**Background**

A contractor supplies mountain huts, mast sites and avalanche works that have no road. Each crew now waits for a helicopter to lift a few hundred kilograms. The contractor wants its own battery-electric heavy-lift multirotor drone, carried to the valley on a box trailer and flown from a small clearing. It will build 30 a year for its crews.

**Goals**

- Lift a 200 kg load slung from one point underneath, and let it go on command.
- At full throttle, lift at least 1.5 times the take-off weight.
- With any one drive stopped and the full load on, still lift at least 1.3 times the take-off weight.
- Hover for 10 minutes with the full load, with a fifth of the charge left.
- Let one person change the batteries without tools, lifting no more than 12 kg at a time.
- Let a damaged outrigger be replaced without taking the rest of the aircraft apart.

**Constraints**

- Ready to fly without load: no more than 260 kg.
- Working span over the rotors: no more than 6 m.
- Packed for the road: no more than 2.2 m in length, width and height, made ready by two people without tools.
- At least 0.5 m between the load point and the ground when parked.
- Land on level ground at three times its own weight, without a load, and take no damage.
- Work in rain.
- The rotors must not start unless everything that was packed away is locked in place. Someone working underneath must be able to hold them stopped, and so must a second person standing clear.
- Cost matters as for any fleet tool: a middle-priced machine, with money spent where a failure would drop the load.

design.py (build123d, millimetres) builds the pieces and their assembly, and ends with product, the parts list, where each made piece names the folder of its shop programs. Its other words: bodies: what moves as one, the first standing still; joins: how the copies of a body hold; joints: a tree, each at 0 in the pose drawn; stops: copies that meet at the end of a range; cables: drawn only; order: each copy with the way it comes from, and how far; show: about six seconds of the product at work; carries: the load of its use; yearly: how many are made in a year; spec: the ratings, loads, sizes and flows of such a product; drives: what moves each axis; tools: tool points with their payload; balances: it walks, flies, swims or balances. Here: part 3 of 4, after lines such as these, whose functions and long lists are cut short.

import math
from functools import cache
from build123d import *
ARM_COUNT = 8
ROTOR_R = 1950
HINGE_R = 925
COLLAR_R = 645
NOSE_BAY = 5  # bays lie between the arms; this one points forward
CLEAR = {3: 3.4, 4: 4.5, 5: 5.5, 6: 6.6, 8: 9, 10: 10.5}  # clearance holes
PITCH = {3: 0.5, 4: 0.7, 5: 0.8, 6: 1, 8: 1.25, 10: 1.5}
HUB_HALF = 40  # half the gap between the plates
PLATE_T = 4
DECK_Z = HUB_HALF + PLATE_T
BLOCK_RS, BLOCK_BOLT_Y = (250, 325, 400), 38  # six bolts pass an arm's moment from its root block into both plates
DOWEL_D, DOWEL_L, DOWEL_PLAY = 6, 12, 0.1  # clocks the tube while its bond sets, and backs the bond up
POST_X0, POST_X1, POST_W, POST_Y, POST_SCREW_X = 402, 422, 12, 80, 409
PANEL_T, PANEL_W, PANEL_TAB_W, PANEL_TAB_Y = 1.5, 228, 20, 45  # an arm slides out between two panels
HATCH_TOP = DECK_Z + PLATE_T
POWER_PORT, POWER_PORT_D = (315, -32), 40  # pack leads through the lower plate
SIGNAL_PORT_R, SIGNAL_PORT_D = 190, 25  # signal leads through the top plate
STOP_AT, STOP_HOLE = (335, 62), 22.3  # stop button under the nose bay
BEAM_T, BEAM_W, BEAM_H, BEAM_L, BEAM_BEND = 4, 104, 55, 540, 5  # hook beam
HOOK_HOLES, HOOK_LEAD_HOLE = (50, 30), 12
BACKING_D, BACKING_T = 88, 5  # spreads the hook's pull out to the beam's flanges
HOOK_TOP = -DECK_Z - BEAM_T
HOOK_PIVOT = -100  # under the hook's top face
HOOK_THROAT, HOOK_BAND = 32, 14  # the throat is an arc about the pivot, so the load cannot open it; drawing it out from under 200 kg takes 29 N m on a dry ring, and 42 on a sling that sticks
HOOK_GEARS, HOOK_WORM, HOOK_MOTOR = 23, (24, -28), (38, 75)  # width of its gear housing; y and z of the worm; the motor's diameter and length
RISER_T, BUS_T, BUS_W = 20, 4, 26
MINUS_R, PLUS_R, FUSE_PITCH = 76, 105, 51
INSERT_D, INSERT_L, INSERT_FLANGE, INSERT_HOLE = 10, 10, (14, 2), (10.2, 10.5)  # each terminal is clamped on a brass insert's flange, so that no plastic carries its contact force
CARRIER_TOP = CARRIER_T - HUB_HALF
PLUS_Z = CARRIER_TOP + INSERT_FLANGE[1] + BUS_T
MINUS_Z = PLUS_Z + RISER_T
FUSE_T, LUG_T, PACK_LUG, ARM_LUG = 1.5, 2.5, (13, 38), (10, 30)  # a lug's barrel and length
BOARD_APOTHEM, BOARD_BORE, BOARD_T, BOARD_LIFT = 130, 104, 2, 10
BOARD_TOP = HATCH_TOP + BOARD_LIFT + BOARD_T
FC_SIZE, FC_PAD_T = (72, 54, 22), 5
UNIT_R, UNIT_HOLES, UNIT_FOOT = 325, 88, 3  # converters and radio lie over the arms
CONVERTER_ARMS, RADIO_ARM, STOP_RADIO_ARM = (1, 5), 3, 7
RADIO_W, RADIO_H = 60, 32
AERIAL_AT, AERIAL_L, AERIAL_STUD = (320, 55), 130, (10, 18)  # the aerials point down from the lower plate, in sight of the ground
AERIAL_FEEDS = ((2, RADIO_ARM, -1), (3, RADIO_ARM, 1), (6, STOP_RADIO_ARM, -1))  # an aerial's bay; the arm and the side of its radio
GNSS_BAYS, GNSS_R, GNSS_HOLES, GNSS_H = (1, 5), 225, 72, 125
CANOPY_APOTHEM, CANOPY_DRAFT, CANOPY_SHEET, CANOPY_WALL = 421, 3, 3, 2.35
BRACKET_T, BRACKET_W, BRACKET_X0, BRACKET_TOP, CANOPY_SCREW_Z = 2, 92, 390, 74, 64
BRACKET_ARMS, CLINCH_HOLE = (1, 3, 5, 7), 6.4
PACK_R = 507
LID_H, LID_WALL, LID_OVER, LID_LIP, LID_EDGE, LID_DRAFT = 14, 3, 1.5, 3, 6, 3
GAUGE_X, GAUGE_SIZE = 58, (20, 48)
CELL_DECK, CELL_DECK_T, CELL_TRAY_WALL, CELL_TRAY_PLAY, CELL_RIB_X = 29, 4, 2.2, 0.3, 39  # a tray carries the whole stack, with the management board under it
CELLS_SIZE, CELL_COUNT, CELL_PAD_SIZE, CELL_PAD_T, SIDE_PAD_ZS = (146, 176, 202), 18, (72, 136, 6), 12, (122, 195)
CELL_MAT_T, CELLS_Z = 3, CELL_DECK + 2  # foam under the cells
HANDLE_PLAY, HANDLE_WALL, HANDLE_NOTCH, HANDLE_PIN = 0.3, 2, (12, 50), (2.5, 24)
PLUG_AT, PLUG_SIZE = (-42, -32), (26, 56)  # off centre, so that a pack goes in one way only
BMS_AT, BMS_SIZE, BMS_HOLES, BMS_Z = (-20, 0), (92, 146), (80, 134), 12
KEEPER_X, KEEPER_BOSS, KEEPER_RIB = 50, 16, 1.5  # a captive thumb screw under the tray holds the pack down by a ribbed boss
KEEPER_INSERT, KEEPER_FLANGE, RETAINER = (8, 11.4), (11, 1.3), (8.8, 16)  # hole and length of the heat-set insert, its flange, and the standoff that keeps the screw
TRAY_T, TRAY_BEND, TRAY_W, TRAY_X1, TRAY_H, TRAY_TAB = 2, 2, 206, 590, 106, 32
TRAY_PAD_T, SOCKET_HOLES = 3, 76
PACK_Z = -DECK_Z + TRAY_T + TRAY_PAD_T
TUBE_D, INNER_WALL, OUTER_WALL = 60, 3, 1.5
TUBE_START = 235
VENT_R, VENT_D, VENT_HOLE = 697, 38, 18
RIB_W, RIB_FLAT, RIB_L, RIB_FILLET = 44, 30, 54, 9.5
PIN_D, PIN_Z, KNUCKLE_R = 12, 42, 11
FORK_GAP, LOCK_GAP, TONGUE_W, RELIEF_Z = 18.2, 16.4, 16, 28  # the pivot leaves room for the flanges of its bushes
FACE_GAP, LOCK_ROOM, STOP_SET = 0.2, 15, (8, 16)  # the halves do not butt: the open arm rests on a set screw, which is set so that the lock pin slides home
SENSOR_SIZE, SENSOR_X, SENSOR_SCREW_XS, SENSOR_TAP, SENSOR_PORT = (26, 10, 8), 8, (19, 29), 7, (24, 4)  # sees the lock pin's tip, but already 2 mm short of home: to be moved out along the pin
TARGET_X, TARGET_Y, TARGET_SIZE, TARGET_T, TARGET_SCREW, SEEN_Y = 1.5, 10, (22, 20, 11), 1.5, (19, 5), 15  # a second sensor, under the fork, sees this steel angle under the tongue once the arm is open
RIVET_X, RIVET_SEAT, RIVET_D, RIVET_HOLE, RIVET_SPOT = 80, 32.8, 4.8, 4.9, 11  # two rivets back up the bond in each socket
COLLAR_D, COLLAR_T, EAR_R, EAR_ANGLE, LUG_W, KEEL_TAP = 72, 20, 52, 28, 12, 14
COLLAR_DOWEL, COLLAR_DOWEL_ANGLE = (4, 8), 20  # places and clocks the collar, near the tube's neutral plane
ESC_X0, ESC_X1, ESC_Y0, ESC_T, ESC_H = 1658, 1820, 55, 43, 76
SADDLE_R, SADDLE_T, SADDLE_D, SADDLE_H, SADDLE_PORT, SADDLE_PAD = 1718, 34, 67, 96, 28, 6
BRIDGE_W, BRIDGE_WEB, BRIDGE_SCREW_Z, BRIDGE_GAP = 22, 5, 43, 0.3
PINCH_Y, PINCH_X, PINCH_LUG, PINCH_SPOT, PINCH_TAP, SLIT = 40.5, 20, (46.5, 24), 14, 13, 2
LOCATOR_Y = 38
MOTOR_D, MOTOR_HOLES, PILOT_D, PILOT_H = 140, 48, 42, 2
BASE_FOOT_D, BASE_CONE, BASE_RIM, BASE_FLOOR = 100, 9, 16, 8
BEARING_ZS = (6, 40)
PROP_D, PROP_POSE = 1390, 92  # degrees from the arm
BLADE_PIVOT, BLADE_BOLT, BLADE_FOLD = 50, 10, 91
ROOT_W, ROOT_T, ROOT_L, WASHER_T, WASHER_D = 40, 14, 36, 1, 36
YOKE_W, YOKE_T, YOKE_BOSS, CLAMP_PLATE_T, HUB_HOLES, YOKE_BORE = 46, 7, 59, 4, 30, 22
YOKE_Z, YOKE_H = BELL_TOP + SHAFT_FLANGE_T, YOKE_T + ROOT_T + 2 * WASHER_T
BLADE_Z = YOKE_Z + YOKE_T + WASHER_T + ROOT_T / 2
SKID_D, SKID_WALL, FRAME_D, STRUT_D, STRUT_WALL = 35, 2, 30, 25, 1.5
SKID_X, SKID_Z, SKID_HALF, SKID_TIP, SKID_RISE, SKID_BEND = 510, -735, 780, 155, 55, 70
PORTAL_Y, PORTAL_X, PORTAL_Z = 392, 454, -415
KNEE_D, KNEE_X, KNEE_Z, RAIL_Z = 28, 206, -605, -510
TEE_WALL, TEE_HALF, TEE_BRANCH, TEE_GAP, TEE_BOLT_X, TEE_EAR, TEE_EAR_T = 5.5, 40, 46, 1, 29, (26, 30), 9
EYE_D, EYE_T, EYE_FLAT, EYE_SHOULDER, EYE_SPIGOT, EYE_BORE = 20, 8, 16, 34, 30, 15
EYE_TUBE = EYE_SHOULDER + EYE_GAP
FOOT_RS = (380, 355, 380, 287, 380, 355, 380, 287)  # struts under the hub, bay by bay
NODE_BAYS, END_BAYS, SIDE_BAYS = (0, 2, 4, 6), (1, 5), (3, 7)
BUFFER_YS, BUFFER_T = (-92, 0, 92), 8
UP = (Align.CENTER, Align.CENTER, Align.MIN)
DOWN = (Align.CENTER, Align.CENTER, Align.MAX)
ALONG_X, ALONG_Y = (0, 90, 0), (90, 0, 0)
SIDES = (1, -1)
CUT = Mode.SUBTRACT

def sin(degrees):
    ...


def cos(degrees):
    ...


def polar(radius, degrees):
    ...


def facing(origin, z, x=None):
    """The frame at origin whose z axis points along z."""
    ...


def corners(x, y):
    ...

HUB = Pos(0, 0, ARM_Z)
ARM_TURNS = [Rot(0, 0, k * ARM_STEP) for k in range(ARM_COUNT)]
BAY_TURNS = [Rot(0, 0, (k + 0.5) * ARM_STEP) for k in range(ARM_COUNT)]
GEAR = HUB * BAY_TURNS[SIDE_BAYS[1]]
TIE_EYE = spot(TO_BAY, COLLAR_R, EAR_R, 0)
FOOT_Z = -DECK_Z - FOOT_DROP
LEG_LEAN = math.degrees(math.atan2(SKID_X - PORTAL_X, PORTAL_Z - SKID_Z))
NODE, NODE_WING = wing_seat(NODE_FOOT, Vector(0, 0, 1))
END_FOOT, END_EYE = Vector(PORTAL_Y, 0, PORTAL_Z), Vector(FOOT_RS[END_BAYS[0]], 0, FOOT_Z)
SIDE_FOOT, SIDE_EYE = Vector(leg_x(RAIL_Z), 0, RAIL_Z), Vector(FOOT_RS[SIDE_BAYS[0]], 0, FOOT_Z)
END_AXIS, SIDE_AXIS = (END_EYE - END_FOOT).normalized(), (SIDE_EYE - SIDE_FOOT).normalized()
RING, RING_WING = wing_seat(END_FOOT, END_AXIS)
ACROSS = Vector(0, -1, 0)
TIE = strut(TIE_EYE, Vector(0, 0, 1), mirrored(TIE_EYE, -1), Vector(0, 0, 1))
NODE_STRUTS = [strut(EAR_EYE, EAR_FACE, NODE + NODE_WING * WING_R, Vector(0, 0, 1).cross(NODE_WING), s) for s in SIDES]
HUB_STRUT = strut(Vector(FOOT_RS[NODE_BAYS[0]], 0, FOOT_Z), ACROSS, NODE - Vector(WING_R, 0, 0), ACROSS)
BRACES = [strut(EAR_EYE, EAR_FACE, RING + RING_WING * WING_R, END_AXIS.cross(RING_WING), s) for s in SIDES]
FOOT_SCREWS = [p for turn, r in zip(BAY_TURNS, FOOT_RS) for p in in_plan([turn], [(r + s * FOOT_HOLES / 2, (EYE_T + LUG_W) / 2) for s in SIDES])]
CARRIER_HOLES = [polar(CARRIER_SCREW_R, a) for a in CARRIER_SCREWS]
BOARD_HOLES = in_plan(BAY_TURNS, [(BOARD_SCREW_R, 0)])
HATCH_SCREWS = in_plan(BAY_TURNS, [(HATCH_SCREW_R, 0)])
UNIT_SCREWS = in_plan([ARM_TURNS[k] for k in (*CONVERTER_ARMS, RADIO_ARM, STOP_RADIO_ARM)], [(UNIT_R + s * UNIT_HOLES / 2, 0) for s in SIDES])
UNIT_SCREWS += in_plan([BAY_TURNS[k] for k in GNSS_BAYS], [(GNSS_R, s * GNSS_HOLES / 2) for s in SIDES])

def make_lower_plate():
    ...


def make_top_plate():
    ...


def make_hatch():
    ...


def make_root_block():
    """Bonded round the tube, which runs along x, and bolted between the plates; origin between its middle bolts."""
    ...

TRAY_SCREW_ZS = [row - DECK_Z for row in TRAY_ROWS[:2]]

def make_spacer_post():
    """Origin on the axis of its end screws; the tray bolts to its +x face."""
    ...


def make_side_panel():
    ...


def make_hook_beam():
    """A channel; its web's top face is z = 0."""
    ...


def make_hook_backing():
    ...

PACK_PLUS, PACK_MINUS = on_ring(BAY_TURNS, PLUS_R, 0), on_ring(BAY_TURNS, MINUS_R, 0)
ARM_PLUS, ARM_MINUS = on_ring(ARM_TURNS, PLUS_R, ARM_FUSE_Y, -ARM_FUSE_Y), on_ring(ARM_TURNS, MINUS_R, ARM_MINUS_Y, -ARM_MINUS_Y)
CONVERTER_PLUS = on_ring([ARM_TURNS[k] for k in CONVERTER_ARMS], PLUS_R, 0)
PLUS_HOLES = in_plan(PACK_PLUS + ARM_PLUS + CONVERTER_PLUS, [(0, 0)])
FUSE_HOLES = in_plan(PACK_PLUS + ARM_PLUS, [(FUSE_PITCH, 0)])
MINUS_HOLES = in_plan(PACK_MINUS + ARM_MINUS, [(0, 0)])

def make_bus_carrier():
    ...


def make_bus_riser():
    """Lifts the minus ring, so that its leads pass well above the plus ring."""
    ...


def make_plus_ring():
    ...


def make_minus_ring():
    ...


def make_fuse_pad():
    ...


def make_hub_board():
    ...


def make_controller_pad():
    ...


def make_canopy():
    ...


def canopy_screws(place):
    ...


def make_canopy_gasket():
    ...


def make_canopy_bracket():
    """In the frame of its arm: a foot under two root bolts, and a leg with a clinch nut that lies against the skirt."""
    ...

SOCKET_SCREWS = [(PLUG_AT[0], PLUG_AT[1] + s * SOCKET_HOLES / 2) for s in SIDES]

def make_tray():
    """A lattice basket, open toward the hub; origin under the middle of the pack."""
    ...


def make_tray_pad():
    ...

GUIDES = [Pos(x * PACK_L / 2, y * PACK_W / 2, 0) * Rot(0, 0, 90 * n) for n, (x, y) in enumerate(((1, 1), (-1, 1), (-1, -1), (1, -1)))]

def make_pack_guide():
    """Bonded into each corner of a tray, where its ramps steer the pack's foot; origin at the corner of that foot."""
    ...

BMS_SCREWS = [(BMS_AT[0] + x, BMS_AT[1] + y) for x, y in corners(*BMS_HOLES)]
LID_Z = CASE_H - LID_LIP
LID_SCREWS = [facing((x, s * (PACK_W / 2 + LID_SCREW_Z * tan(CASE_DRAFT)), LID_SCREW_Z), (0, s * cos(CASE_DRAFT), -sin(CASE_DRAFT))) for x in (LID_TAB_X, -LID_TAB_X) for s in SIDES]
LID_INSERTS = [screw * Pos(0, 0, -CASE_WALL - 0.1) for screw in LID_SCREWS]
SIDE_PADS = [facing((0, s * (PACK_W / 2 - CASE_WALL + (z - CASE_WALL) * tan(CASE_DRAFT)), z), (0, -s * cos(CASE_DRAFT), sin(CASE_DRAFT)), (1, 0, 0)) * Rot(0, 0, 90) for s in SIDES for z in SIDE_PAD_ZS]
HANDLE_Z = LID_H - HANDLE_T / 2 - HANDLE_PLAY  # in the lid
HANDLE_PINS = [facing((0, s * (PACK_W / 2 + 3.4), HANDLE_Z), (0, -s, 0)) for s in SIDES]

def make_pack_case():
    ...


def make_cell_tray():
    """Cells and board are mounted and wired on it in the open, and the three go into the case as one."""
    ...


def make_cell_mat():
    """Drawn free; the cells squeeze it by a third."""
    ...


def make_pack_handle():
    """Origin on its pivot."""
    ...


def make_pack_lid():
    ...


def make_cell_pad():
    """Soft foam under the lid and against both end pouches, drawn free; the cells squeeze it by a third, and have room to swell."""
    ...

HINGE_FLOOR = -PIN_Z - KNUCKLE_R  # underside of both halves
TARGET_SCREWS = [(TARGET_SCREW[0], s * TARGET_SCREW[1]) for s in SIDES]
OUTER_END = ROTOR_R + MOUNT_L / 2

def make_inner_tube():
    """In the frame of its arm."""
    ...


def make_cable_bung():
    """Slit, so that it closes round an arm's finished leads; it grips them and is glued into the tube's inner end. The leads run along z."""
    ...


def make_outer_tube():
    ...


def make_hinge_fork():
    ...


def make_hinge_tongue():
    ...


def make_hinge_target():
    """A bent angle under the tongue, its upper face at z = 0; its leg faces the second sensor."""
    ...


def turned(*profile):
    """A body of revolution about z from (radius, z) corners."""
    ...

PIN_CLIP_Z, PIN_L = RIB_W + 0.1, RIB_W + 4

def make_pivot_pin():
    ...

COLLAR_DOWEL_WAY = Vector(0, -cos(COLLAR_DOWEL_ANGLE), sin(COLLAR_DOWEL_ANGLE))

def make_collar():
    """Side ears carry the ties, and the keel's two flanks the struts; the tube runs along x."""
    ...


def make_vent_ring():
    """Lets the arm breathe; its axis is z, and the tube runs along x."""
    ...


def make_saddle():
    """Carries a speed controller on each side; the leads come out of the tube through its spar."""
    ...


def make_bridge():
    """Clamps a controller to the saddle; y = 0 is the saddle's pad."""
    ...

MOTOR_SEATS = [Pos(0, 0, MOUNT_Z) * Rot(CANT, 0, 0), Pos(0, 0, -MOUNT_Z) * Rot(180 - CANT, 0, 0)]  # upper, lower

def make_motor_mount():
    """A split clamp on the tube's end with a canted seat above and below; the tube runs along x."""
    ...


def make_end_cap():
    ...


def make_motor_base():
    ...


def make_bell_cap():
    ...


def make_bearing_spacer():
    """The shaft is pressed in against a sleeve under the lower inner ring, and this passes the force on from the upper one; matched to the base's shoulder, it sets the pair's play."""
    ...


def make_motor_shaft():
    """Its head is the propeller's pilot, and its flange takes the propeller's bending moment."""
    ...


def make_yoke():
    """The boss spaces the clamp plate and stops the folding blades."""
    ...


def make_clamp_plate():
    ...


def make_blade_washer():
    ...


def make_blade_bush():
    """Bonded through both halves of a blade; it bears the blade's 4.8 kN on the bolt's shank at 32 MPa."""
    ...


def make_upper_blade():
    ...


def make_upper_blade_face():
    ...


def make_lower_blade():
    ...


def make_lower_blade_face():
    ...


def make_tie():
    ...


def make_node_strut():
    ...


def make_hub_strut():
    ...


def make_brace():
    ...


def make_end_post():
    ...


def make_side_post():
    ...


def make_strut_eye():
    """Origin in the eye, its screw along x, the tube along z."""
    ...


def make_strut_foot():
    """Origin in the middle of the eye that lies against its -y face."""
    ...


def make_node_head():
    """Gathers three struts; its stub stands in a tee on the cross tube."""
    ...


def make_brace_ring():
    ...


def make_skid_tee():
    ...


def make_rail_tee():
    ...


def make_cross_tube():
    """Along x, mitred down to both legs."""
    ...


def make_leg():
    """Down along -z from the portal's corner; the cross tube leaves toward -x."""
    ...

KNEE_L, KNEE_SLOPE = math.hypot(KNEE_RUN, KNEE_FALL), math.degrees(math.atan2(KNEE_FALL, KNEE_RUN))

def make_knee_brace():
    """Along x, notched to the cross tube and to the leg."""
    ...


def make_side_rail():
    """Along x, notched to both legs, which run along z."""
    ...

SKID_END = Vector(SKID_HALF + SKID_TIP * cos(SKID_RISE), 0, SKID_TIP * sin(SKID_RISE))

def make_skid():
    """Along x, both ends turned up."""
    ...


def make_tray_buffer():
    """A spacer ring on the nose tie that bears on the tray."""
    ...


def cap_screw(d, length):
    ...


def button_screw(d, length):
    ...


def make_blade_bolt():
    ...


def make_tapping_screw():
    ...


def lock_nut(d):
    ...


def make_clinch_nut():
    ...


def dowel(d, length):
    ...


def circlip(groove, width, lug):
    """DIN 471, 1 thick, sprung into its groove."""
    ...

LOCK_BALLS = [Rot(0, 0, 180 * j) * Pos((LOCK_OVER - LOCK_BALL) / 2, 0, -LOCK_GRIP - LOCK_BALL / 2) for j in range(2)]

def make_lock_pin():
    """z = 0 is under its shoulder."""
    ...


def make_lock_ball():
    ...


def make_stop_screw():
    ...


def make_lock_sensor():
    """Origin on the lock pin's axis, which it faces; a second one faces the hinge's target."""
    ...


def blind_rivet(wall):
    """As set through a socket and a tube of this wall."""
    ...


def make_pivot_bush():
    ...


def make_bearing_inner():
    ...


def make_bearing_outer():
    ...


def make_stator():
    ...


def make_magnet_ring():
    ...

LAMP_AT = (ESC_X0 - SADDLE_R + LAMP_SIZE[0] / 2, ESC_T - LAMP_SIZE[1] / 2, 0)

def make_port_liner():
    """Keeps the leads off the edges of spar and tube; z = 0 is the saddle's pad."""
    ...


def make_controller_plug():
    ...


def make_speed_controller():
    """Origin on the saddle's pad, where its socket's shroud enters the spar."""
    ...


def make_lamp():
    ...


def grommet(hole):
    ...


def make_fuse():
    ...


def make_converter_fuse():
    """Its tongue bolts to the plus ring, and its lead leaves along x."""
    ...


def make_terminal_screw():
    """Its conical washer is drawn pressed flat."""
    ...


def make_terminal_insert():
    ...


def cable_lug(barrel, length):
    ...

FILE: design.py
def make_standoff():
    flats, stud, undercut = 5.5, 6, 1.5 * PITCH[3]
    with BuildPart() as standoff:
        Cylinder(0.59 * flats, BOARD_LIFT, align=UP)
        chamfer(standoff.edges().filter_by(GeomType.CIRCLE), 0.08 * flats)
        with BuildSketch():
            RegularPolygon(flats / 2, 6, major_radius=False, rotation=30)
        extrude(amount=BOARD_LIFT, mode=Mode.INTERSECT)
        with Locations((0, 0, BOARD_LIFT)):
            Cylinder(3 / 2, stud, align=DOWN, mode=CUT)  # M3
        Cylinder(3 / 2 - 0.65 * PITCH[3], undercut, align=DOWN)
        with Locations((0, 0, -undercut)):
            Cylinder(3 / 2, stud - undercut, align=DOWN)
        chamfer(standoff.edges().group_by(Axis.Z)[0], 0.6 * PITCH[3])
    return standoff.part


def make_flight_controller():
    with BuildPart() as unit:
        Box(*FC_SIZE, align=UP)
        fillet(unit.edges().filter_by(Axis.Z), 5)
        chamfer(unit.edges().group_by(Axis.Z)[-1], 2)
        with Locations(*[(0, s * FC_SIZE[1] / 2, 10) for s in SIDES]), GridLocations(18, 0, 3, 1):
            Box(13, 6, 6, mode=CUT)  # sockets
    return unit.part


def deck_unit(width, height):
    with BuildPart() as unit:
        Box(UNIT_HOLES + 12, 30, UNIT_FOOT, align=UP)
        Box(UNIT_HOLES - 14, width, height, align=UP)
        with GridLocations(UNIT_HOLES, 0, 2, 1):
            Hole(CLEAR[4] / 2)
    return unit.part


def make_converter():
    with BuildPart() as unit:
        add(deck_unit(64, 30))
        with Locations((0, 0, 30)), GridLocations(0, 7, 1, 8):
            Box(UNIT_HOLES, 4, 12, mode=CUT)  # between the fins
    return unit.part


def make_radio():
    with BuildPart() as unit:
        add(deck_unit(RADIO_W, RADIO_H))
        with Locations((0, 0, RADIO_H)):
            Cylinder(20, 8, align=DOWN, mode=CUT)  # fan well
            Cylinder(8, 8, align=DOWN)
            with PolarLocations(13, 7):
                Box(12, 1.5, 7, align=DOWN)
    return unit.part


def make_stop_receiver():
    return deck_unit(RADIO_W, 24)


def make_aerial():
    """Hangs under z = 0 by its hollow stud."""
    r, stud = AERIAL_STUD[0] / 2, AERIAL_STUD[1]
    return turned((0, stud), (r - 0.8, stud), (r, stud - 0.8), (r, 0), (10, 0), (10, -8), (6.5, -30), (5, 3 - AERIAL_L), (3, -AERIAL_L), (0, -AERIAL_L))


def make_gnss():
    with BuildPart() as unit:
        with BuildSketch():
            SlotCenterToCenter(GNSS_HOLES, 20, rotation=90)
        extrude(amount=UNIT_FOOT)
        add(turned((0, 0), (8, 0), (8, 20), (5, 24), (5, GNSS_H - 18), (30, GNSS_H - 18), (30, GNSS_H - 6), (22, GNSS_H), (0, GNSS_H)))
        with GridLocations(0, GNSS_HOLES, 1, 2):
            Hole(CLEAR[4] / 2)
    return unit.part


def make_hook_case():
    with BuildPart() as case:
        with Locations((0, HOOK_GEARS / 2, 0)):
            Box(70, 44 + HOOK_GEARS, 14 - HOOK_PIVOT, align=DOWN)
        chamfer(case.edges().group_by(Axis.Z)[-1].sort_by(Axis.Y)[-1], BEAM_BEND)
        fillet(case.edges().filter_by(Axis.Y).group_by(Axis.Z)[0], 12)
        with Locations((0, 0, HOOK_PIVOT + 45)):
            Box(70, 14, 70, align=DOWN, mode=CUT)
            with Locations((25, 0, 0)):
                Box(12, 12, 68, align=DOWN)  # keeper
        with Locations((0, 0, HOOK_PIVOT)):
            Cylinder(6, 44, rotation=ALONG_Y)
        with Locations((35, *HOOK_WORM)):
            Cylinder(HOOK_MOTOR[0] / 2, HOOK_MOTOR[1], rotation=ALONG_X, align=UP)
        with Locations((-35, *HOOK_WORM)):
            Cylinder(14, 16, rotation=ALONG_X, align=DOWN)  # knob that turns the worm by hand, drawn as one with the case
        Cylinder(HOOK_LEAD_HOLE / 2 - 0.5, BEAM_T + BACKING_T + 2, align=UP)  # gland of its lead
        with Locations(*corners(*HOOK_HOLES)):
            Hole(8 / 2, 20)
    return case.part


def make_hook_jaw():
    """Turns out from under the load ring, which then drops off its tip."""
    heel, tip, outside = 200, 310, HOOK_THROAT + HOOK_BAND
    with BuildPart() as jaw:
        with BuildSketch(Plane.XZ):
            Circle(outside)
            Circle(HOOK_THROAT, mode=CUT)
            Polygon((0, 0), *[polar(2 * outside, angle) for angle in (heel, 270, tip)], align=None, mode=Mode.INTERSECT)
            with Locations(polar((outside - HOOK_BAND / 2) / 2, heel)):
                SlotCenterToCenter(outside - HOOK_BAND / 2, HOOK_BAND, rotation=heel)
            Circle(12)
            Circle(6.05, mode=CUT)
        extrude(amount=6.8, both=True)
    return jaw.part


STOP_D, STOP_COLLAR, STOP_COLLAR_H, STOP_HEAD, STOP_HEAD_H, STOP_RISE, STOP_TRAVEL = 22, 29.5, 11, 40, 19, 39, 5
STOP_PANEL, STOP_NUT, STOP_NUT_H, STOP_THREAD_L, STOP_DEEP, STOP_BLOCK, STOP_SCREW = 2, 29, 6, 13, 47, (10, 38), 5.5


def make_stop_body():
    with BuildPart() as body:
        Cylinder(STOP_COLLAR / 2, STOP_COLLAR_H, align=UP)
        fillet(body.edges().group_by(Axis.Z)[-1], 1.2)
        Cylinder(STOP_D / 2, STOP_THREAD_L, rotation=(180, 0, 0), align=UP)
        with Locations((0, 0, STOP_COLLAR_H)):
            Cylinder(0.41 * STOP_D + 0.15, 2 * STOP_TRAVEL + 2, mode=CUT)  # the head's stem slides here
    return body.part


def make_stop_head():
    with BuildPart() as head:
        with Locations((0, 0, STOP_RISE - STOP_HEAD_H / 2)):
            Cylinder(STOP_HEAD / 2, STOP_HEAD_H)
        fillet(head.edges().group_by(Axis.Z)[-1], STOP_HEAD_H / 2)
        fillet(head.edges().group_by(Axis.Z)[0], 1.5)
        with Locations((0, 0, STOP_COLLAR_H - 0.8)):
            Cylinder(0.41 * STOP_D, STOP_RISE - STOP_COLLAR_H - 2, align=UP)
        with BuildSketch(Plane.XY.offset(STOP_RISE)):  # arrows that show the way to turn
            for a in (0, 120, 240):
                SlotArc(CenterArc((0, 0), 0.19 * STOP_HEAD, a, 60), 0.035 * STOP_HEAD)
                with Locations(Location((*polar(0.19 * STOP_HEAD, a), 0), (0, 0, a + 30))):
                    RegularPolygon(0.07 * STOP_HEAD, 3)
        extrude(amount=-0.7, mode=CUT)
    return head.part


def make_stop_nut():
    with BuildPart() as nut:
        with Locations((0, 0, -STOP_PANEL - STOP_NUT_H / 2)):
            Cylinder(STOP_NUT / 2, STOP_NUT_H)
            with PolarLocations(STOP_NUT / 2, 12):
                Cylinder(0.05 * STOP_NUT, STOP_NUT_H, mode=CUT)
            Cylinder(STOP_D / 2, STOP_NUT_H, mode=CUT)
    return nut.part


def make_stop_contacts():
    width, length = STOP_BLOCK
    with BuildPart() as contacts:
        with Locations((0, 0, -STOP_THREAD_L)):
            Box(STOP_COLLAR, STOP_COLLAR, 6, align=DOWN)  # coupling on the body's end
        fillet(contacts.edges().filter_by(Axis.Z), 2)
        with Locations((0, 0, -STOP_DEEP)):
            with GridLocations(width, 0, 2, 1):
                Box(width - 0.3, length, STOP_DEEP - STOP_THREAD_L - 6, align=UP)
            with GridLocations(width, length, 2, 2), Locations((0, 0, 8)):
                Box(4.5, 12, 4.5, mode=CUT)  # the wire goes in at the block's end
            with GridLocations(width, length - 10, 2, 2):
                Cylinder(STOP_SCREW / 2 + 0.5, 6, mode=CUT)
                with Locations((0, 0, 2.2)):
                    Cylinder(STOP_SCREW / 2, 2.4)  # terminal screw, sunk
                with Locations((0, 0, 1)):
                    Box(STOP_SCREW, 1, 1.6, mode=CUT)
    return contacts.part


def make_cells():
    with BuildPart() as cells:
        Box(*CELLS_SIZE, align=UP)
        fillet(cells.edges().filter_by(Axis.Z), 3)
        with Locations((0, 0, CELLS_SIZE[2])), GridLocations(0, CELLS_SIZE[1] / CELL_COUNT, 1, CELL_COUNT - 1):
            Box(CELLS_SIZE[0], 1, 8, mode=CUT)  # between the pouches
    return cells.part


def make_pack_board():
    """Management board with its heat spreader above and its receptacle below."""
    with BuildPart() as board:
        with Locations((*BMS_AT, BMS_Z)):
            Box(*BMS_SIZE, 2, align=UP)
            Box(BMS_SIZE[0] - 8, BMS_SIZE[1] - 28, 10, align=UP)
        with BuildSketch(), Locations(PLUG_AT):
            RectangleRounded(PLUG_SIZE[0] - 0.4, PLUG_SIZE[1] - 0.4, 3)
        extrude(amount=BMS_Z)
        with Locations((*PLUG_AT, 0)):
            Box(PLUG_SIZE[0] - 6, PLUG_SIZE[1] - 6, 10, align=UP, mode=CUT)
        with Locations(*[(*p, BMS_Z) for p in BMS_SCREWS]):
            Hole(3.2 / 2, 3)
    return board.part


def make_gauge():
    """z = 0 is the lid's top."""
    with BuildPart() as gauge:
        with BuildSketch():
            RectangleRounded(GAUGE_SIZE[0] - 0.2, GAUGE_SIZE[1] - 0.2, 5)
        extrude(amount=-LID_WALL)
        with Locations((0, 0, -LID_WALL)):
            Box(GAUGE_SIZE[0] + 6, GAUGE_SIZE[1] + 6, 5, align=DOWN)
        with Locations((0, -14, 0)):
            Cylinder(5, 1, align=UP)  # button
    return gauge.part


SOCKET_DROP = 38


def make_pack_socket():
    """z = 0 is the tray's underside."""
    with BuildPart() as socket:
        with BuildSketch():
            RectangleRounded(PLUG_SIZE[0] - 0.4, PLUG_SIZE[1] - 0.4, 3)
        extrude(amount=TRAY_T + TRAY_PAD_T - 0.5)
        Box(PLUG_SIZE[0] - 6.4, PLUG_SIZE[1] - 6.4, 14, align=UP)
        chamfer(socket.edges().group_by(Axis.Z)[-1], 2)
        Box(PLUG_SIZE[0] + 6, SOCKET_HOLES + 12, 8, align=DOWN)
        Box(PLUG_SIZE[0] + 6, PLUG_SIZE[1], SOCKET_DROP, align=DOWN)
        with GridLocations(0, SOCKET_HOLES, 1, 2):
            Hole(4 / 2)
    return socket.part


THUMB_L, THUMB_THREAD, RETAINER_THREAD = 30, 11, 4


def make_thumb_screw():
    """Its waist hangs in the retainer, so that it drops clear of the pack when it is undone."""
    waist = THUMB_THREAD - THUMB_L
    return turned((0, -THUMB_L), (2.4, -THUMB_L), (3, 0.6 - THUMB_L), (3, waist), (2.25, waist + 0.75), (2.25, 0), (6, 0), (6, 4), (12, 4), (12, 9), (0, 9))


def make_screw_retainer():
    """z = 0 is the tray's upper face; its clinched head is drawn flush."""
    r, end = RETAINER[0] / 2, -RETAINER[1]
    return turned((3.3, 0), (r, 0), (r, end), (3, end), (3, end + RETAINER_THREAD), (3.3, end + RETAINER_THREAD))


def make_pack_insert():
    """Melted in from inside, so that the screw pulls its flange onto the boss; its knurls are drawn at the hole's size."""
    r, top = KEEPER_INSERT[0] / 2, KEEPER_INSERT[1]
    return turned((3, 0), (r, 0), (r, top), (KEEPER_FLANGE[0] / 2, top), (KEEPER_FLANGE[0] / 2, top + KEEPER_FLANGE[1]), (3, top + KEEPER_FLANGE[1]))


def heat_set_insert(d, length):
    return turned((d / 2, 0), (d / 2 + 0.5, 0), (d / 2 + 0.5, -length), (d / 2, -length))


def make_skid_plug():
    stem, rib = SKID_D / 2 - SKID_WALL - 2, SKID_D / 2 - SKID_WALL  # its three thin ribs are 33.5 across, and drawn as the bore bends them
    ribs = [corner for z in (-4, -8, -12) for corner in ((stem, z), (rib, z), (rib, z - 0.6), (stem, z - 1.2))]
    return turned((0, 5), (SKID_D / 2 - 3, 4), (SKID_D / 2, 2), (SKID_D / 2, 0), (stem, 0), *ribs, (stem, -14), (stem - 2, -14), (stem - 2, 1), (0, 1))


# ================================================================ where the copies stand
ARMS = [HUB * turn for turn in ARM_TURNS]
BAYS = [HUB * turn for turn in BAY_TURNS]
FLIP = Rot(180, 0, 0)
PAIR = (Location(), FLIP)
HINGES = [arm * Pos(HINGE_R, 0, 0) for arm in ARMS]
LOCKS = [hinge * facing((0, RIB_W / 2, -PIN_Z), (0, 1, 0), (1, 0, 0)) for hinge in HINGES]
SENSOR_SEATS = [facing((0, -RIB_W / 2, -PIN_Z), (0, -1, 0), (-1, 0, 0)), facing((SENSOR_X, SEEN_Y, HINGE_FLOOR), (0, 0, -1), (-1, 0, 0))]
SENSORS = [hinge * seat for hinge in HINGES for seat in SENSOR_SEATS]  # even: sees the pin, odd: sees the tongue's target
MOUNTS = [arm * Pos(ROTOR_R, 0, 0) for arm in ARMS]
CONTROLLERS = [arm * flip * Pos(SADDLE_R, ESC_Y0, 0) for arm in ARMS for flip in PAIR[::-1]]  # the -y one feeds the upper motor
MOTORS = [mount * seat for mount in MOUNTS for seat in MOTOR_SEATS]  # even: upper, odd: lower
ROTORS = [motor * Rot(0, 0, SIDES[m % 2] * PROP_POSE) for m, motor in enumerate(MOTORS)]
ROOTS = [rotor * Rot(0, 0, 180 * j) * Pos(BLADE_PIVOT, 0, BLADE_Z) for rotor in ROTORS for j in range(2)]
BLADES = [root * PAIR[n // 2 % 2] for n, root in enumerate(ROOTS)]  # all lift upward
UPPER_BLADES, LOWER_BLADES = ([blade for n, blade in enumerate(BLADES) if n // 2 % 2 == lower] for lower in range(2))
TRAYS = [bay * Pos(PACK_R, 0, -DECK_Z) for bay in BAYS]
PACKS = [bay * Pos(PACK_R, 0, PACK_Z) for bay in BAYS]
STOP = BAYS[NOSE_BAY] * Pos(*STOP_AT, -DECK_Z) * FLIP
HOOK = HUB * Pos(0, 0, HOOK_TOP)
ROOT_BOLTS = [(k, r, s * BLOCK_BOLT_Y) for k in range(ARM_COUNT) for r in BLOCK_RS for s in SIDES]
PACK_FUSES, ARM_FUSES, CONVERTER_FUSES = ([HUB * place * Pos(0, 0, PLUS_Z) for place in places] for places in (PACK_PLUS, ARM_PLUS, CONVERTER_PLUS))
PACK_LUGS, ARM_LUGS = ([lug for fuse, minus in zip(fuses, returns) for lug in (fuse * Pos(FUSE_PITCH, 0, FUSE_T), HUB * minus * Pos(0, 0, MINUS_Z))]
                       for fuses, returns in ((PACK_FUSES, PACK_MINUS), (ARM_FUSES, ARM_MINUS)))  # even: plus, odd: minus
FUSES = PACK_FUSES + ARM_FUSES + CONVERTER_FUSES
AERIALS = [BAYS[k] * Pos(*AERIAL_AT, -DECK_Z) for k, _, _ in AERIAL_FEEDS]

GEAR_HALVES = [GEAR, GEAR * Rot(0, 0, 180)]
LEG_UP = Vector(-sin(LEG_LEAN), 0, cos(LEG_LEAN))
SKIDS = [half * Pos(SKID_X, 0, SKID_Z) * Rot(0, 0, 90) for half in GEAR_HALVES]
SKID_ENDS = [skid * Rot(0, 0, 180 * j) * Pos(SKID_END) * Rot(0, 90 - SKID_RISE, 0) for skid in SKIDS for j in range(2)]


def tee(origin, through, branch):
    """The two shells of a tee."""
    return [facing(origin, Vector(through).cross(Vector(branch)), through) * Rot(0, 180 * j, 0) for j in range(2)]


SKID_TEES = [half * shell for half in GEAR_HALVES for s in SIDES for shell in tee((SKID_X, s * PORTAL_Y, SKID_Z), (0, 1, 0), LEG_UP)]

RAIL_TEES = [half * shell for half in GEAR_HALVES for x in (PORTAL_Y, -PORTAL_Y) for shell in tee((x, -PORTAL_Y, PORTAL_Z), (1, 0, 0), (0, 0, 1))]
RAIL_TEES += [BAYS[k] * shell for k in END_BAYS for shell in tee(END_FOOT, (0, 1, 0), END_AXIS)]
RAIL_TEES += [BAYS[k] * shell for k in SIDE_BAYS for shell in tee(SIDE_FOOT, (0, 1, 0), SIDE_AXIS)]

STRUTS = {"Tie": [(bay, TIE) for bay in BAYS],
          "Node strut": [(BAYS[k], ends) for k in NODE_BAYS for ends in NODE_STRUTS],
          "Hub strut": [(BAYS[k], HUB_STRUT) for k in NODE_BAYS],
          "Brace": [(BAYS[k], ends) for k in END_BAYS for ends in BRACES]}
POSTS = {"End post": [(BAYS[k], END_EYE, END_AXIS) for k in END_BAYS], "Side post": [(BAYS[k], SIDE_EYE, SIDE_AXIS) for k in SIDE_BAYS]}
TUBE_EYES = {f"{kind}-{n}": [bay * facing(a, b - a, a_face), bay * facing(b, a - b, b_face)] for kind, struts in STRUTS.items() for n, (bay, (a, a_face, b, b_face)) in enumerate(struts, 1)}
TUBE_EYES |= {f"{kind}-{n}": [bay * facing(eye, -axis, ACROSS)] for kind, posts in POSTS.items() for n, (bay, eye, axis) in enumerate(posts, 1)}
EYES = [(tube, eye) for tube, eyes in TUBE_EYES.items() for eye in eyes]
BRACE_RINGS = [BAYS[k] * facing(RING, END_AXIS, (END_AXIS.Z, 0, -END_AXIS.X)) for k in END_BAYS]


def tubes(kind):
    return [eyes[0] * Pos(0, 0, EYE_TUBE) for tube, eyes in TUBE_EYES.items() if tube.rpartition("-")[0] == kind]


def copies(part, places):
    return [place * part for place in places]


def each(frames, *offsets):
    return [frame * (offset if isinstance(offset, Location) else Pos(*offset)) for frame in frames for offset in offsets]


def sideways(x, y, z, side):
    """On the face at side * y, with z pointing out of it."""
    return facing((x, side * y, z), (0, side, 0), (1, 0, 0))


if __name__ == "__main__":
    assembly = Compound(children=[
        HUB * Pos(0, 0, -DECK_Z) * make_lower_plate(),  # Lower plate-1
        HUB * Pos(0, 0, HUB_HALF) * make_top_plate(),  # Top plate-1
        *copies(make_root_block(), each(ARMS, (BLOCK_RS[1], 0, 0))),  # Root block
        *copies(dowel(DOWEL_D, DOWEL_L), each(ARMS, (BLOCK_RS[0], 0, HUB_HALF - DOWEL_L))),  # Root dowel
        *copies(cap_screw(6, 100), [ARMS[k] * Pos(r, y, DECK_Z + BRACKET_T * (k in BRACKET_ARMS and r == BLOCK_RS[-1])) for k, r, y in ROOT_BOLTS]),  # Root bolt
        *copies(lock_nut(6), [ARMS[k] * Pos(r, y, -DECK_Z - BEAM_T * (k % 4 == 0 and r == BLOCK_RS[0])) * FLIP for k, r, y in ROOT_BOLTS]),  # Root nut
        *copies(make_spacer_post(), each(BAYS, *[(POST_SCREW_X, s * POST_Y, 0) for s in SIDES])),  # Spacer post
        *copies(button_screw(5, 12), each(BAYS, *[flip * Pos(POST_SCREW_X, s * POST_Y, DECK_Z) for flip in PAIR for s in SIDES])),  # Post screw
        *copies(make_side_panel(), each(BAYS, facing((POST_X0 - PANEL_T, 0, 0), (1, 0, 0), (0, 1, 0)))),  # Side panel
        HUB * Pos(0, 0, -DECK_Z) * make_hook_beam(),  # Hook beam-1
        HOOK * make_hook_case(),  # Hook case-1
        HOOK * Pos(0, 0, HOOK_PIVOT) * make_hook_jaw(),  # Hook jaw-1
        HOOK * Pos(0, 0, BEAM_T) * make_hook_backing(),  # Hook backing plate-1
        *copies(cap_screw(8, 20), each([HOOK], *[(x, y, BEAM_T + BACKING_T) for x, y in corners(*HOOK_HOLES)])),  # Hook screw
        HUB * Pos(0, 0, -HUB_HALF) * make_bus_carrier(),  # Bus carrier-1
        HUB * Pos(0, 0, CARRIER_TOP) * make_bus_riser(),  # Bus riser-1
        *copies(button_screw(6, 35), [HUB * Pos(*p, -DECK_Z) * FLIP for p in CARRIER_HOLES]),  # Carrier screw
        *copies(make_terminal_insert(), [HUB * Pos(*p, CARRIER_TOP) for p in PLUS_HOLES + FUSE_HOLES] + [HUB * Pos(*p, CARRIER_TOP + RISER_T) for p in MINUS_HOLES]),  # Terminal insert
        HUB * Pos(0, 0, PLUS_Z - BUS_T) * make_plus_ring(),  # Plus ring-1
        HUB * Pos(0, 0, MINUS_Z - BUS_T) * make_minus_ring(),  # Minus ring-1
        *copies(make_fuse_pad(), [HUB * Pos(*p, PLUS_Z - BUS_T) for p in FUSE_HOLES]),  # Fuse pad
        *copies(make_fuse(), PACK_FUSES),  # Fuse
        *copies(make_fuse(), ARM_FUSES),  # Arm fuse
        *copies(make_converter_fuse(), CONVERTER_FUSES),  # Converter fuse
        *copies(cable_lug(*PACK_LUG), PACK_LUGS),  # Cable lug
        *copies(cable_lug(*ARM_LUG), ARM_LUGS),  # Arm lug
        *copies(make_terminal_screw(), each(FUSES, (0, 0, FUSE_T)) + each(ARM_LUGS + PACK_LUGS, (0, 0, LUG_T))),  # Terminal screw
        *copies(grommet(POWER_PORT_D), each(BAYS, (*POWER_PORT, -HUB_HALF))),  # Power grommet
        *copies(grommet(SIGNAL_PORT_D), each(ARMS, (SIGNAL_PORT_R, 0, DECK_Z))),  # Signal grommet
        STOP * make_stop_body(),  # Stop button body-1
        STOP * make_stop_head(),  # Stop button head-1
        STOP * Pos(0, 0, STOP_PANEL - PLATE_T) * make_stop_nut(),  # Stop button nut-1
        STOP * make_stop_contacts(),  # Stop button contacts-1
        HUB * Pos(0, 0, DECK_Z) * make_hatch(),  # Hatch-1
        *copies(cap_screw(4, 8), [HUB * Pos(*p, HATCH_TOP) for p in HATCH_SCREWS]),  # Hatch screw
        *copies(make_standoff(), [HUB * Pos(*p, HATCH_TOP) for p in BOARD_HOLES]),  # Board standoff
        HUB * Pos(0, 0, HATCH_TOP + BOARD_LIFT) * make_hub_board(),  # Hub board-1
        *copies(button_screw(3, 6), [HUB * Pos(*p, BOARD_TOP) for p in BOARD_HOLES]),  # Board screw
        HUB * Pos(0, 0, HATCH_TOP) * make_controller_pad(),  # Controller pad-1
        HUB * Pos(0, 0, HATCH_TOP + FC_PAD_T) * make_flight_controller(),  # Flight controller-1
        *copies(make_converter(), [ARMS[k] * Pos(UNIT_R, 0, DECK_Z) for k in CONVERTER_ARMS]),  # Converter
        ARMS[RADIO_ARM] * Pos(UNIT_R, 0, DECK_Z) * make_radio(),  # Radio-1
        ARMS[STOP_RADIO_ARM] * Pos(UNIT_R, 0, DECK_Z) * make_stop_receiver(),  # Stop receiver-1
        *copies(make_aerial(), AERIALS),  # Aerial
        *copies(lock_nut(AERIAL_STUD[0]), each(AERIALS, (0, 0, PLATE_T))),  # Aerial nut
        *copies(make_gnss(), [BAYS[k] * Pos(GNSS_R, 0, DECK_Z) for k in GNSS_BAYS]),  # Satellite receiver
        *copies(cap_screw(4, 8), [HUB * Pos(*p, DECK_Z + UNIT_FOOT) for p in UNIT_SCREWS]),  # Deck screw
        *copies(make_canopy_bracket(), [ARMS[k] for k in BRACKET_ARMS]),  # Canopy bracket
        HUB * Pos(0, 0, DECK_Z) * make_canopy_gasket(),  # Canopy gasket-1
        GEAR * make_canopy(),  # Canopy-1
        *copies(make_clinch_nut(), [facing(at - out * (CANOPY_WALL + BRACKET_T), -out) for at, out in canopy_screws(HUB)]),  # Canopy nut
        *copies(button_screw(5, 8), [facing(at, out) for at, out in canopy_screws(HUB)]),  # Canopy screw
        *copies(make_tray(), TRAYS),  # Tray
        *copies(button_screw(5, 16), each(BAYS, *[facing((POST_X1 + TRAY_T, s * POST_Y, z), (1, 0, 0)) for s in SIDES for z in TRAY_SCREW_ZS])),  # Tray screw
        *copies(make_tray_pad(), each(TRAYS, (0, 0, TRAY_T))),  # Tray pad
        *copies(make_pack_socket(), each(TRAYS, (*PLUG_AT, 0))),  # Pack socket
        *copies(button_screw(4, 8), each(TRAYS, *[(*p, TRAY_T) for p in SOCKET_SCREWS])),  # Socket screw
        *copies(make_pack_guide(), each(PACKS, *GUIDES)),  # Pack guide
        *copies(make_screw_retainer(), each(TRAYS, (KEEPER_X, 0, TRAY_T))),  # Screw retainer
        *copies(make_thumb_screw(), each(TRAYS, Pos(KEEPER_X, 0, TRAY_T - RETAINER[1]) * FLIP)),  # Thumb screw
        *copies(make_pack_case(), PACKS),  # Pack case
        *copies(make_pack_insert(), each(PACKS, (KEEPER_X, 0, 0))),  # Pack insert
        *copies(make_cell_tray(), PACKS),  # Cell tray
        *copies(make_pack_board(), PACKS),  # Pack board
        *copies(make_tapping_screw(), each(PACKS, *[Pos(*p, BMS_Z) * FLIP for p in BMS_SCREWS])),  # Pack screw
        *copies(make_cell_mat(), each(PACKS, (0, 0, CELL_DECK))),  # Cell mat
        *copies(make_cells(), each(PACKS, (0, 0, CELLS_Z))),  # Cell stack
        *copies(make_cell_pad(), each(PACKS, (0, 0, LID_Z + LID_H - LID_WALL - CELL_PAD_T), *SIDE_PADS)),  # Cell pad
        *copies(make_pack_lid(), each(PACKS, (0, 0, LID_Z))),  # Pack lid
        *copies(heat_set_insert(3, 3), each(PACKS, *LID_INSERTS)),  # Lid insert
        *copies(button_screw(3, 6), each(PACKS, *LID_SCREWS)),  # Lid screw
        *copies(make_gauge(), each(PACKS, (GAUGE_X, 0, LID_Z + LID_H))),  # Charge gauge
        *copies(make_pack_handle(), each(PACKS, (0, 0, LID_Z + HANDLE_Z))),  # Pack handle
        *copies(dowel(*HANDLE_PIN), each(PACKS, *[Pos(0, 0, LID_Z) * pin for pin in HANDLE_PINS])),  # Handle pin
        *copies(make_inner_tube(), ARMS),  # Inner tube
        *copies(make_cable_bung(), each(ARMS, facing((TUBE_START, 0, 0), (1, 0, 0), (0, 1, 0)))),  # Cable bung
        *copies(make_collar(), each(ARMS, (COLLAR_R, 0, 0))),  # Collar
        *copies(dowel(*COLLAR_DOWEL), each(ARMS, Pos(COLLAR_R, 0, 0) * facing(COLLAR_DOWEL_WAY * (COLLAR_D / 2), -COLLAR_DOWEL_WAY))),  # Collar dowel
        *copies(make_vent_ring(), each(ARMS, sideways(VENT_R, 0, 0, 1))),  # Vent ring
        *copies(make_hinge_fork(), each(HINGES, Rot(0, 0, 180))),  # Hinge fork
        *copies(make_hinge_tongue(), HINGES),  # Hinge tongue
        *copies(make_hinge_target(), each(HINGES, (0, TARGET_Y, HINGE_FLOOR))),  # Hinge target
        *copies(button_screw(3, 6), each(HINGES, *[facing((x, TARGET_Y + y, HINGE_FLOOR - TARGET_T), (0, 0, -1)) for x, y in TARGET_SCREWS])),  # Target screw
        *copies(blind_rivet(INNER_WALL), each(HINGES, *[sideways(-RIVET_X, RIVET_SEAT, 0, s) for s in SIDES])),  # Fork rivet
        *copies(blind_rivet(OUTER_WALL), each(HINGES, *[sideways(RIVET_X, RIVET_SEAT, 0, s) for s in SIDES])),  # Tongue rivet
        *copies(make_pivot_bush(), each(HINGES, *[sideways(0, TONGUE_W / 2, PIN_Z, s) for s in SIDES])),  # Pivot bush
        *copies(make_pivot_pin(), each(HINGES, sideways(0, RIB_W / 2, PIN_Z, 1))),  # Pivot pin
        *copies(circlip(11.5, 1.7, 3.3), each(HINGES, sideways(0, PIN_CLIP_Z - RIB_W / 2, PIN_Z, -1))),  # Pivot circlip
        *copies(make_lock_pin(), LOCKS),  # Lock pin
        *copies(make_lock_ball(), each(LOCKS, *LOCK_BALLS)),  # Lock ball
        *copies(make_stop_screw(), each(HINGES, facing((-KNUCKLE_R - STOP_SET[1], 0, -PIN_Z), (-1, 0, 0)))),  # Hinge stop screw
        *copies(make_lock_sensor(), SENSORS),  # Lock sensor
        *copies(button_screw(3, 12), each(SENSORS, *[(x, 0, SENSOR_SIZE[2]) for x in SENSOR_SCREW_XS])),  # Sensor screw
        *copies(button_screw(3, 6), each(LOCKS, (-SENSOR_SCREW_XS[-1], 0, 0))),  # Lanyard screw
        *copies(make_outer_tube(), ARMS),  # Outer tube
        *copies(make_saddle(), each(ARMS, (SADDLE_R, 0, 0))),  # Controller saddle
        *copies(make_port_liner(), each(CONTROLLERS, sideways(0, 0, 0, 1))),  # Cable bush
        *copies(make_speed_controller(), CONTROLLERS),  # Speed controller
        *copies(make_controller_plug(), CONTROLLERS),  # Controller plug
        *copies(make_lamp(), each(CONTROLLERS, LAMP_AT)),  # Arm lamp
        *copies(make_bridge(), CONTROLLERS),  # Controller bridge
        *copies(cap_screw(4, 55), each(CONTROLLERS, *[sideways(0, ESC_T + BRIDGE_WEB, s * BRIDGE_SCREW_Z, 1) for s in SIDES])),  # Bridge screw
        *copies(make_motor_mount(), MOUNTS),  # Motor mount
        *copies(cap_screw(5, 25), each(MOUNTS, *[(s * PINCH_X, -PINCH_Y, PINCH_LUG[1] / 2) for s in SIDES])),  # Pinch screw
        *copies(button_screw(6, 10), each(MOUNTS, sideways(0, LOCATOR_Y, 0, 1))),  # Locating screw
        *copies(make_end_cap(), each(ARMS, facing((OUTER_END, 0, 0), (1, 0, 0)))),  # End cap
        *copies(make_motor_base(), MOTORS),  # Motor base
        *copies(cap_screw(6, 20), each(MOTORS, *[(x, y, BASE_FLOOR) for x, y in corners(MOTOR_HOLES, MOTOR_HOLES)])),  # Motor screw
        *copies(make_stator(), MOTORS),  # Stator
        *copies(make_bearing_outer(), each(MOTORS, *[(0, 0, z) for z in BEARING_ZS])),  # Bearing outer ring
        *copies(make_bearing_inner(), each(MOTORS, *[(0, 0, z) for z in BEARING_ZS])),  # Bearing inner ring
        *copies(make_bearing_spacer(), ROTORS),  # Bearing spacer
        *copies(make_motor_shaft(), ROTORS),  # Motor shaft
        *copies(circlip(16.2, 2.3, 3.8), each(ROTORS, (0, 0, BEARING_ZS[0] - 1))),  # Shaft circlip
        *copies(make_magnet_ring(), ROTORS),  # Magnet ring
        *copies(make_bell_cap(), ROTORS),  # Bell cap
        *copies(make_yoke(), each(ROTORS, (0, 0, YOKE_Z))),  # Propeller yoke
        *copies(make_clamp_plate(), each(ROTORS, (0, 0, YOKE_Z + YOKE_H))),  # Clamp plate
        *copies(cap_screw(6, 40), each(ROTORS, *[(x, y, YOKE_Z + YOKE_H + CLAMP_PLATE_T) for x, y in corners(HUB_HOLES, HUB_HOLES)])),  # Hub screw
        *copies(make_blade_washer(), each(ROOTS, *[flip * Pos(0, 0, ROOT_T / 2) for flip in PAIR[::-1]])),  # Blade washer
        *copies(make_blade_bolt(), each(ROOTS, Pos(0, 0, YOKE_Z - BLADE_Z) * FLIP)),  # Blade bolt
        *copies(lock_nut(BLADE_BOLT), each(ROOTS, (0, 0, ROOT_T / 2 + WASHER_T + CLAMP_PLATE_T))),  # Blade nut
        *copies(make_upper_blade(), UPPER_BLADES),  # Upper blade
        *copies(make_upper_blade_face(), UPPER_BLADES),  # Upper blade face
        *copies(make_lower_blade(), LOWER_BLADES),  # Lower blade
        *copies(make_lower_blade_face(), LOWER_BLADES),  # Lower blade face
        *copies(make_blade_bush(), each(ROOTS, FLIP)),  # Blade bush
        *copies(make_tie(), tubes("Tie")),  # Tie
        *copies(make_tray_buffer(), each([BAYS[NOSE_BAY]], *[sideways(TIE_EYE.X, y, 0, 1) for y in BUFFER_YS])),  # Tray buffer
        *copies(make_node_strut(), tubes("Node strut")),  # Node strut
        *copies(make_hub_strut(), tubes("Hub strut")),  # Hub strut
        *copies(make_brace(), tubes("Brace")),  # Brace
        *copies(make_end_post(), tubes("End post")),  # End post
        *copies(make_side_post(), tubes("Side post")),  # Side post
        *copies(make_strut_eye(), [eye for _, eye in EYES]),  # Strut eye
        *copies(cap_screw(6, 20), [eye * facing((EYE_T / 2, 0, 0), (1, 0, 0)) for _, eye in EYES]),  # Eye screw
        *copies(make_strut_foot(), [bay * Pos(r, 0, FOOT_Z) for bay, r in zip(BAYS, FOOT_RS)]),  # Strut foot
        *copies(cap_screw(5, 12), [HUB * Pos(*p, -HUB_HALF) for p in FOOT_SCREWS]),  # Foot screw
        *copies(make_node_head(), [BAYS[k] * Pos(NODE) for k in NODE_BAYS]),  # Node head
        *copies(make_brace_ring(), BRACE_RINGS),  # Brace ring
        *copies(make_cross_tube(), each(GEAR_HALVES, (0, -PORTAL_Y, PORTAL_Z))),  # Cross tube
        *copies(make_leg(), each(GEAR_HALVES, *[Pos(PORTAL_X, s * PORTAL_Y, PORTAL_Z) * Rot(0, -LEG_LEAN, 0) for s in SIDES])),  # Leg
        *copies(make_knee_brace(), each(GEAR_HALVES, *[Pos(KNEE_X, s * PORTAL_Y, PORTAL_Z) * Rot(0, KNEE_SLOPE, 0) for s in SIDES])),  # Knee brace
        *copies(make_side_rail(), each(GEAR_HALVES, facing(SIDE_FOOT, LEG_UP, (0, 1, 0)))),  # Side rail
        *copies(make_skid(), SKIDS),  # Skid
        *copies(make_skid_plug(), SKID_ENDS),  # Skid plug
        *copies(make_skid_tee(), SKID_TEES),  # Skid tee
        *copies(make_rail_tee(), RAIL_TEES),  # Rail tee
        *copies(cap_screw(6, 50), each(SKID_TEES, (TEE_BOLT_X, 0, SKID_D / 2 + TEE_WALL + 2))),  # Skid bolt
        *copies(cap_screw(6, 45), each(RAIL_TEES, (TEE_BOLT_X, 0, FRAME_D / 2 + TEE_WALL + 2))),  # Rail bolt
        *copies(cap_screw(6, 16), each(SKID_TEES + RAIL_TEES, (*TEE_EAR, TEE_EAR_T))),  # Tee screw
    ])


# ================================================================ the product
def made(name, material, finish, *threads, **more):
    return {name: {"folder": name.lower().replace(" ", "_"), "material": material, "finish": finish, **({"threads": list(threads)} if threads else {}), **more}}


def unit(name, sold_as, material, finish, grams, *threads, **more):
    return {name: {"bought": sold_as, "material": material, "finish": finish, "grams": grams, **({"threads": list(threads)} if threads else {}), **more}}


def thread(d, start, end, male=False, pitch=None):
    return {"male": male, "d": d, "pitch": pitch or PITCH[d], "from": list(start), "to": list(end)}


AL6061, AL7075, AL5052, STAINLESS, S355 = "aluminium 6061-T6", "aluminium 7075-T6", "aluminium 5052-H32", "stainless steel 303", "structural steel S355"
PIN_STEEL = "alloy steel 42CrMo4"  # bar as sold, quenched and tempered to 30 HRC
BLACK, GREY, DARK_GREY, SILVER = (f"{colour} anodised aluminium" for colour in ("#2b2b2b", "#8a8a88", "#4d4d4b", "#e6e6e0"))
BLACK_POWDER, GREY_POWDER, BLADE_GREY, LID_BLUE = "#2b2b2b paint", "#4d4d4b paint", "#48484a plastic", "#2268b4 plastic"
MOTOR = "frameless outrunner motor 126 x 25, 36 slots, 42 magnets, 45 KV, 75 V, 10 kW peak"
CONTROLLER = "sensorless FOC speed controller 18S 75 V, 200 A, isolated PWM, CAN and run inputs, potted, with its keyed cable plug"
RELEASE = "cargo release hook 300 kg with self-locking worm gear motor 12 V 60 W, 50 N m, command input and hand knob"
LOCK = "ball lock pin 12 x 45, round handle, hardened stainless 17-4 PH, 144 kN double shear"
RIVET = "sealed blind rivet 4.8 x 11, aluminium, grip 4 to 6.5"
STOP_BUTTON = "emergency stop button 22 mm, 40 mm head, twist release, 2 NC"
# Root and hub screws are class 12.9, the rest 10.9. Each screw without a lock nut or conical washer goes in with thread locker, or has a nylon patch if it is undone in service.
STANDARD = {"Root dowel": "ISO2338 6x12", "Collar dowel": "ISO2338 4x8", "Root bolt": "ISO4762 M6x100", "Root nut": "ISO7040 M6", "Post screw": "ISO7380 M5x12", "Hook screw": "ISO4762 M8x20", "Carrier screw": "ISO7380 M6x35",
            "Hatch screw": "ISO4762 M4x8", "Board screw": "ISO7380 M3x6", "Deck screw": "ISO4762 M4x8", "Canopy nut": "CLINCH M5", "Canopy screw": "ISO7380 M5x8", "Tray screw": "ISO7380 M5x16", "Socket screw": "ISO7380 M4x8",
            "Lid insert": "INSERT M3x3", "Lid screw": "ISO7380 M3x6", "Pack screw": "TAPPING 2.9x9.5", "Bridge screw": "ISO4762 M4x55", "Pinch screw": "ISO4762 M5x25", "Locating screw": "ISO7380 M6x10",
            "Motor screw": "ISO4762 M6x20", "Bearing outer ring": "BEARING 6003", "Bearing inner ring": "BEARING 6003", "Hub screw": "ISO4762 M6x40", "Blade nut": "ISO7040 M10",
            "Hinge stop screw": "ISO4026 M8x16", "Sensor screw": "ISO7380 M3x12", "Lanyard screw": "ISO7380 M3x6", "Target screw": "ISO7380 M3x6", "Aerial nut": "ISO7040 M10",
            "Eye screw": "ISO4762 M6x20", "Foot screw": "ISO4762 M5x12", "Skid bolt": "ISO4762 M6x50", "Rail bolt": "ISO4762 M6x45", "Tee screw": "ISO4762 M6x16"}

pieces = {
    **made("Lower plate", AL7075, BLACK), **made("Top plate", AL7075, BLACK), **made("Hatch", AL7075, BLACK), **made("Root block", AL7075, BLACK), **made("Spacer post", AL6061, BLACK), **made("Side panel", AL5052, BLACK),
    **made("Hook beam", AL5052, BLACK), **made("Hook backing plate", AL7075, BLACK), **made("Bus carrier", "phenolic laminate", "brown plastic"), **made("Bus riser", "phenolic laminate", "brown plastic"),
    **made("Plus ring", "copper", "tin"), **made("Minus ring", "copper", "tin"), **made("Fuse pad", "copper", "tin"),
    **made("Hub board", "FR4", "green plastic"), **made("Controller pad", "foam", "black foam"), **made("Canopy bracket", AL5052, BLACK), **made("Canopy", "ASA", "#e8403c plastic"),
    **made("Tray", AL5052, "#9a978e paint"), **made("Tray pad", "rubber EPDM", "black rubber"), **made("Pack guide", "PA12", "#9a978e plastic"),
    **made("Pack case", "PC-ABS V0", "#e9e2d0 plastic"), **made("Pack lid", "PC-ABS V0", LID_BLUE), **made("Cell pad", "foam", "black foam"), **made("Cell mat", "foam", "black foam"),
    **made("Cell tray", "PC-ABS V0", "black plastic"), **made("Pack handle", "PA12", LID_BLUE),
    **made("Inner tube", AL7075, GREY), **made("Outer tube", AL7075, GREY), **made("Collar", AL6061, BLACK), **made("Vent ring", "PA12", "white plastic"), **made("Cable bung", "rubber EPDM", "black rubber"),
    **made("Hinge fork", AL7075, BLACK), **made("Hinge tongue", AL7075, BLACK), **made("Pivot pin", PIN_STEEL, "nickel"), **made("Hinge target", S355, "zinc steel"),
    **made("Controller saddle", AL6061, BLACK), **made("Controller bridge", AL6061, DARK_GREY), **made("Motor mount", AL6061, BLACK), **made("End cap", "PA12", "#3a3a3a plastic"),
    **made("Motor base", AL6061, SILVER), **made("Bell cap", AL6061, SILVER), **made("Motor shaft", PIN_STEEL, "zinc steel"),
    **made("Propeller yoke", AL7075, BLACK), **made("Clamp plate", AL7075, BLACK), **made("Blade washer", "PTFE", "white plastic"),
    **made("Upper blade", "PA6-GF30", BLADE_GREY), **made("Upper blade face", "PA6-GF30", BLADE_GREY), **made("Lower blade", "PA6-GF30", BLADE_GREY), **made("Lower blade face", "PA6-GF30", BLADE_GREY),
    **made("Blade bush", "phosphor bronze", "bronze"), **made("Bearing spacer", AL7075, "aluminium"),
    **made("Tie", AL6061, GREY), **made("Node strut", AL6061, GREY), **made("Hub strut", AL6061, GREY), **made("Brace", AL6061, DARK_GREY), **made("End post", AL6061, GREY), **made("Side post", AL6061, GREY),
    **made("Tray buffer", "PA12", "white plastic"), **made("Strut eye", AL6061, DARK_GREY), **made("Strut foot", AL6061, BLACK), **made("Node head", AL6061, BLACK), **made("Brace ring", AL6061, BLACK),
    **made("Cross tube", S355, GREY_POWDER), **made("Leg", S355, GREY_POWDER), **made("Knee brace", S355, GREY_POWDER), **made("Side rail", S355, GREY_POWDER), **made("Skid", AL6061, GREY_POWDER),
    **made("Skid tee", "aluminium A356", BLACK_POWDER), **made("Rail tee", "aluminium A356", BLACK_POWDER),
    **{name: {"bought": size} for name, size in STANDARD.items()},
    **unit("Stator", MOTOR, "copper", "copper", 1120), **unit("Magnet ring", MOTOR, "steel", "blackened steel", 450),

    **unit("Speed controller", CONTROLLER, "aluminium", "#303030 paint", 450), **unit("Controller plug", CONTROLLER, "PA6", "black plastic", 16),
    **unit("Arm lamp", "green LED navigation lamp 12 V 1 W, plugs into the speed controller, bedded in sealant", "PC", "#58b832 plastic", 12),
    **unit("Hook case", RELEASE, "aluminium", BLACK, 1400, *[thread(8, (x, y, 0), (x, y, -20)) for x, y in corners(*HOOK_HOLES)]), **unit("Hook jaw", RELEASE, "stainless steel", "stainless steel", 190),
    **unit("Fuse", "bolt-down ceramic fuse 400 A, 100 V DC, breaks 20 kA", "copper", "#d8d0b0 plastic", 25), **unit("Cable lug", "crimp ring terminal 35 mm2, M6", "copper", "tin", 14),
    **unit("Arm fuse", "bolt-down ceramic fuse 200 A, 100 V DC, breaks 20 kA", "copper", "#d8d0b0 plastic", 25), **unit("Arm lug", "crimp ring terminal 16 mm2, M6", "copper", "tin", 8),
    **unit("Terminal insert", "flanged knurled brass insert M6, 10 x 12, flange 14", "brass", "brass", 6, thread(6, (0, 0, INSERT_FLANGE[1]), (0, 0, -INSERT_L))),
    **unit("Converter fuse", "bolt-on fuse 5 A, 80 V DC, with ring tongue M6 and lead", "copper", "black plastic", 10),
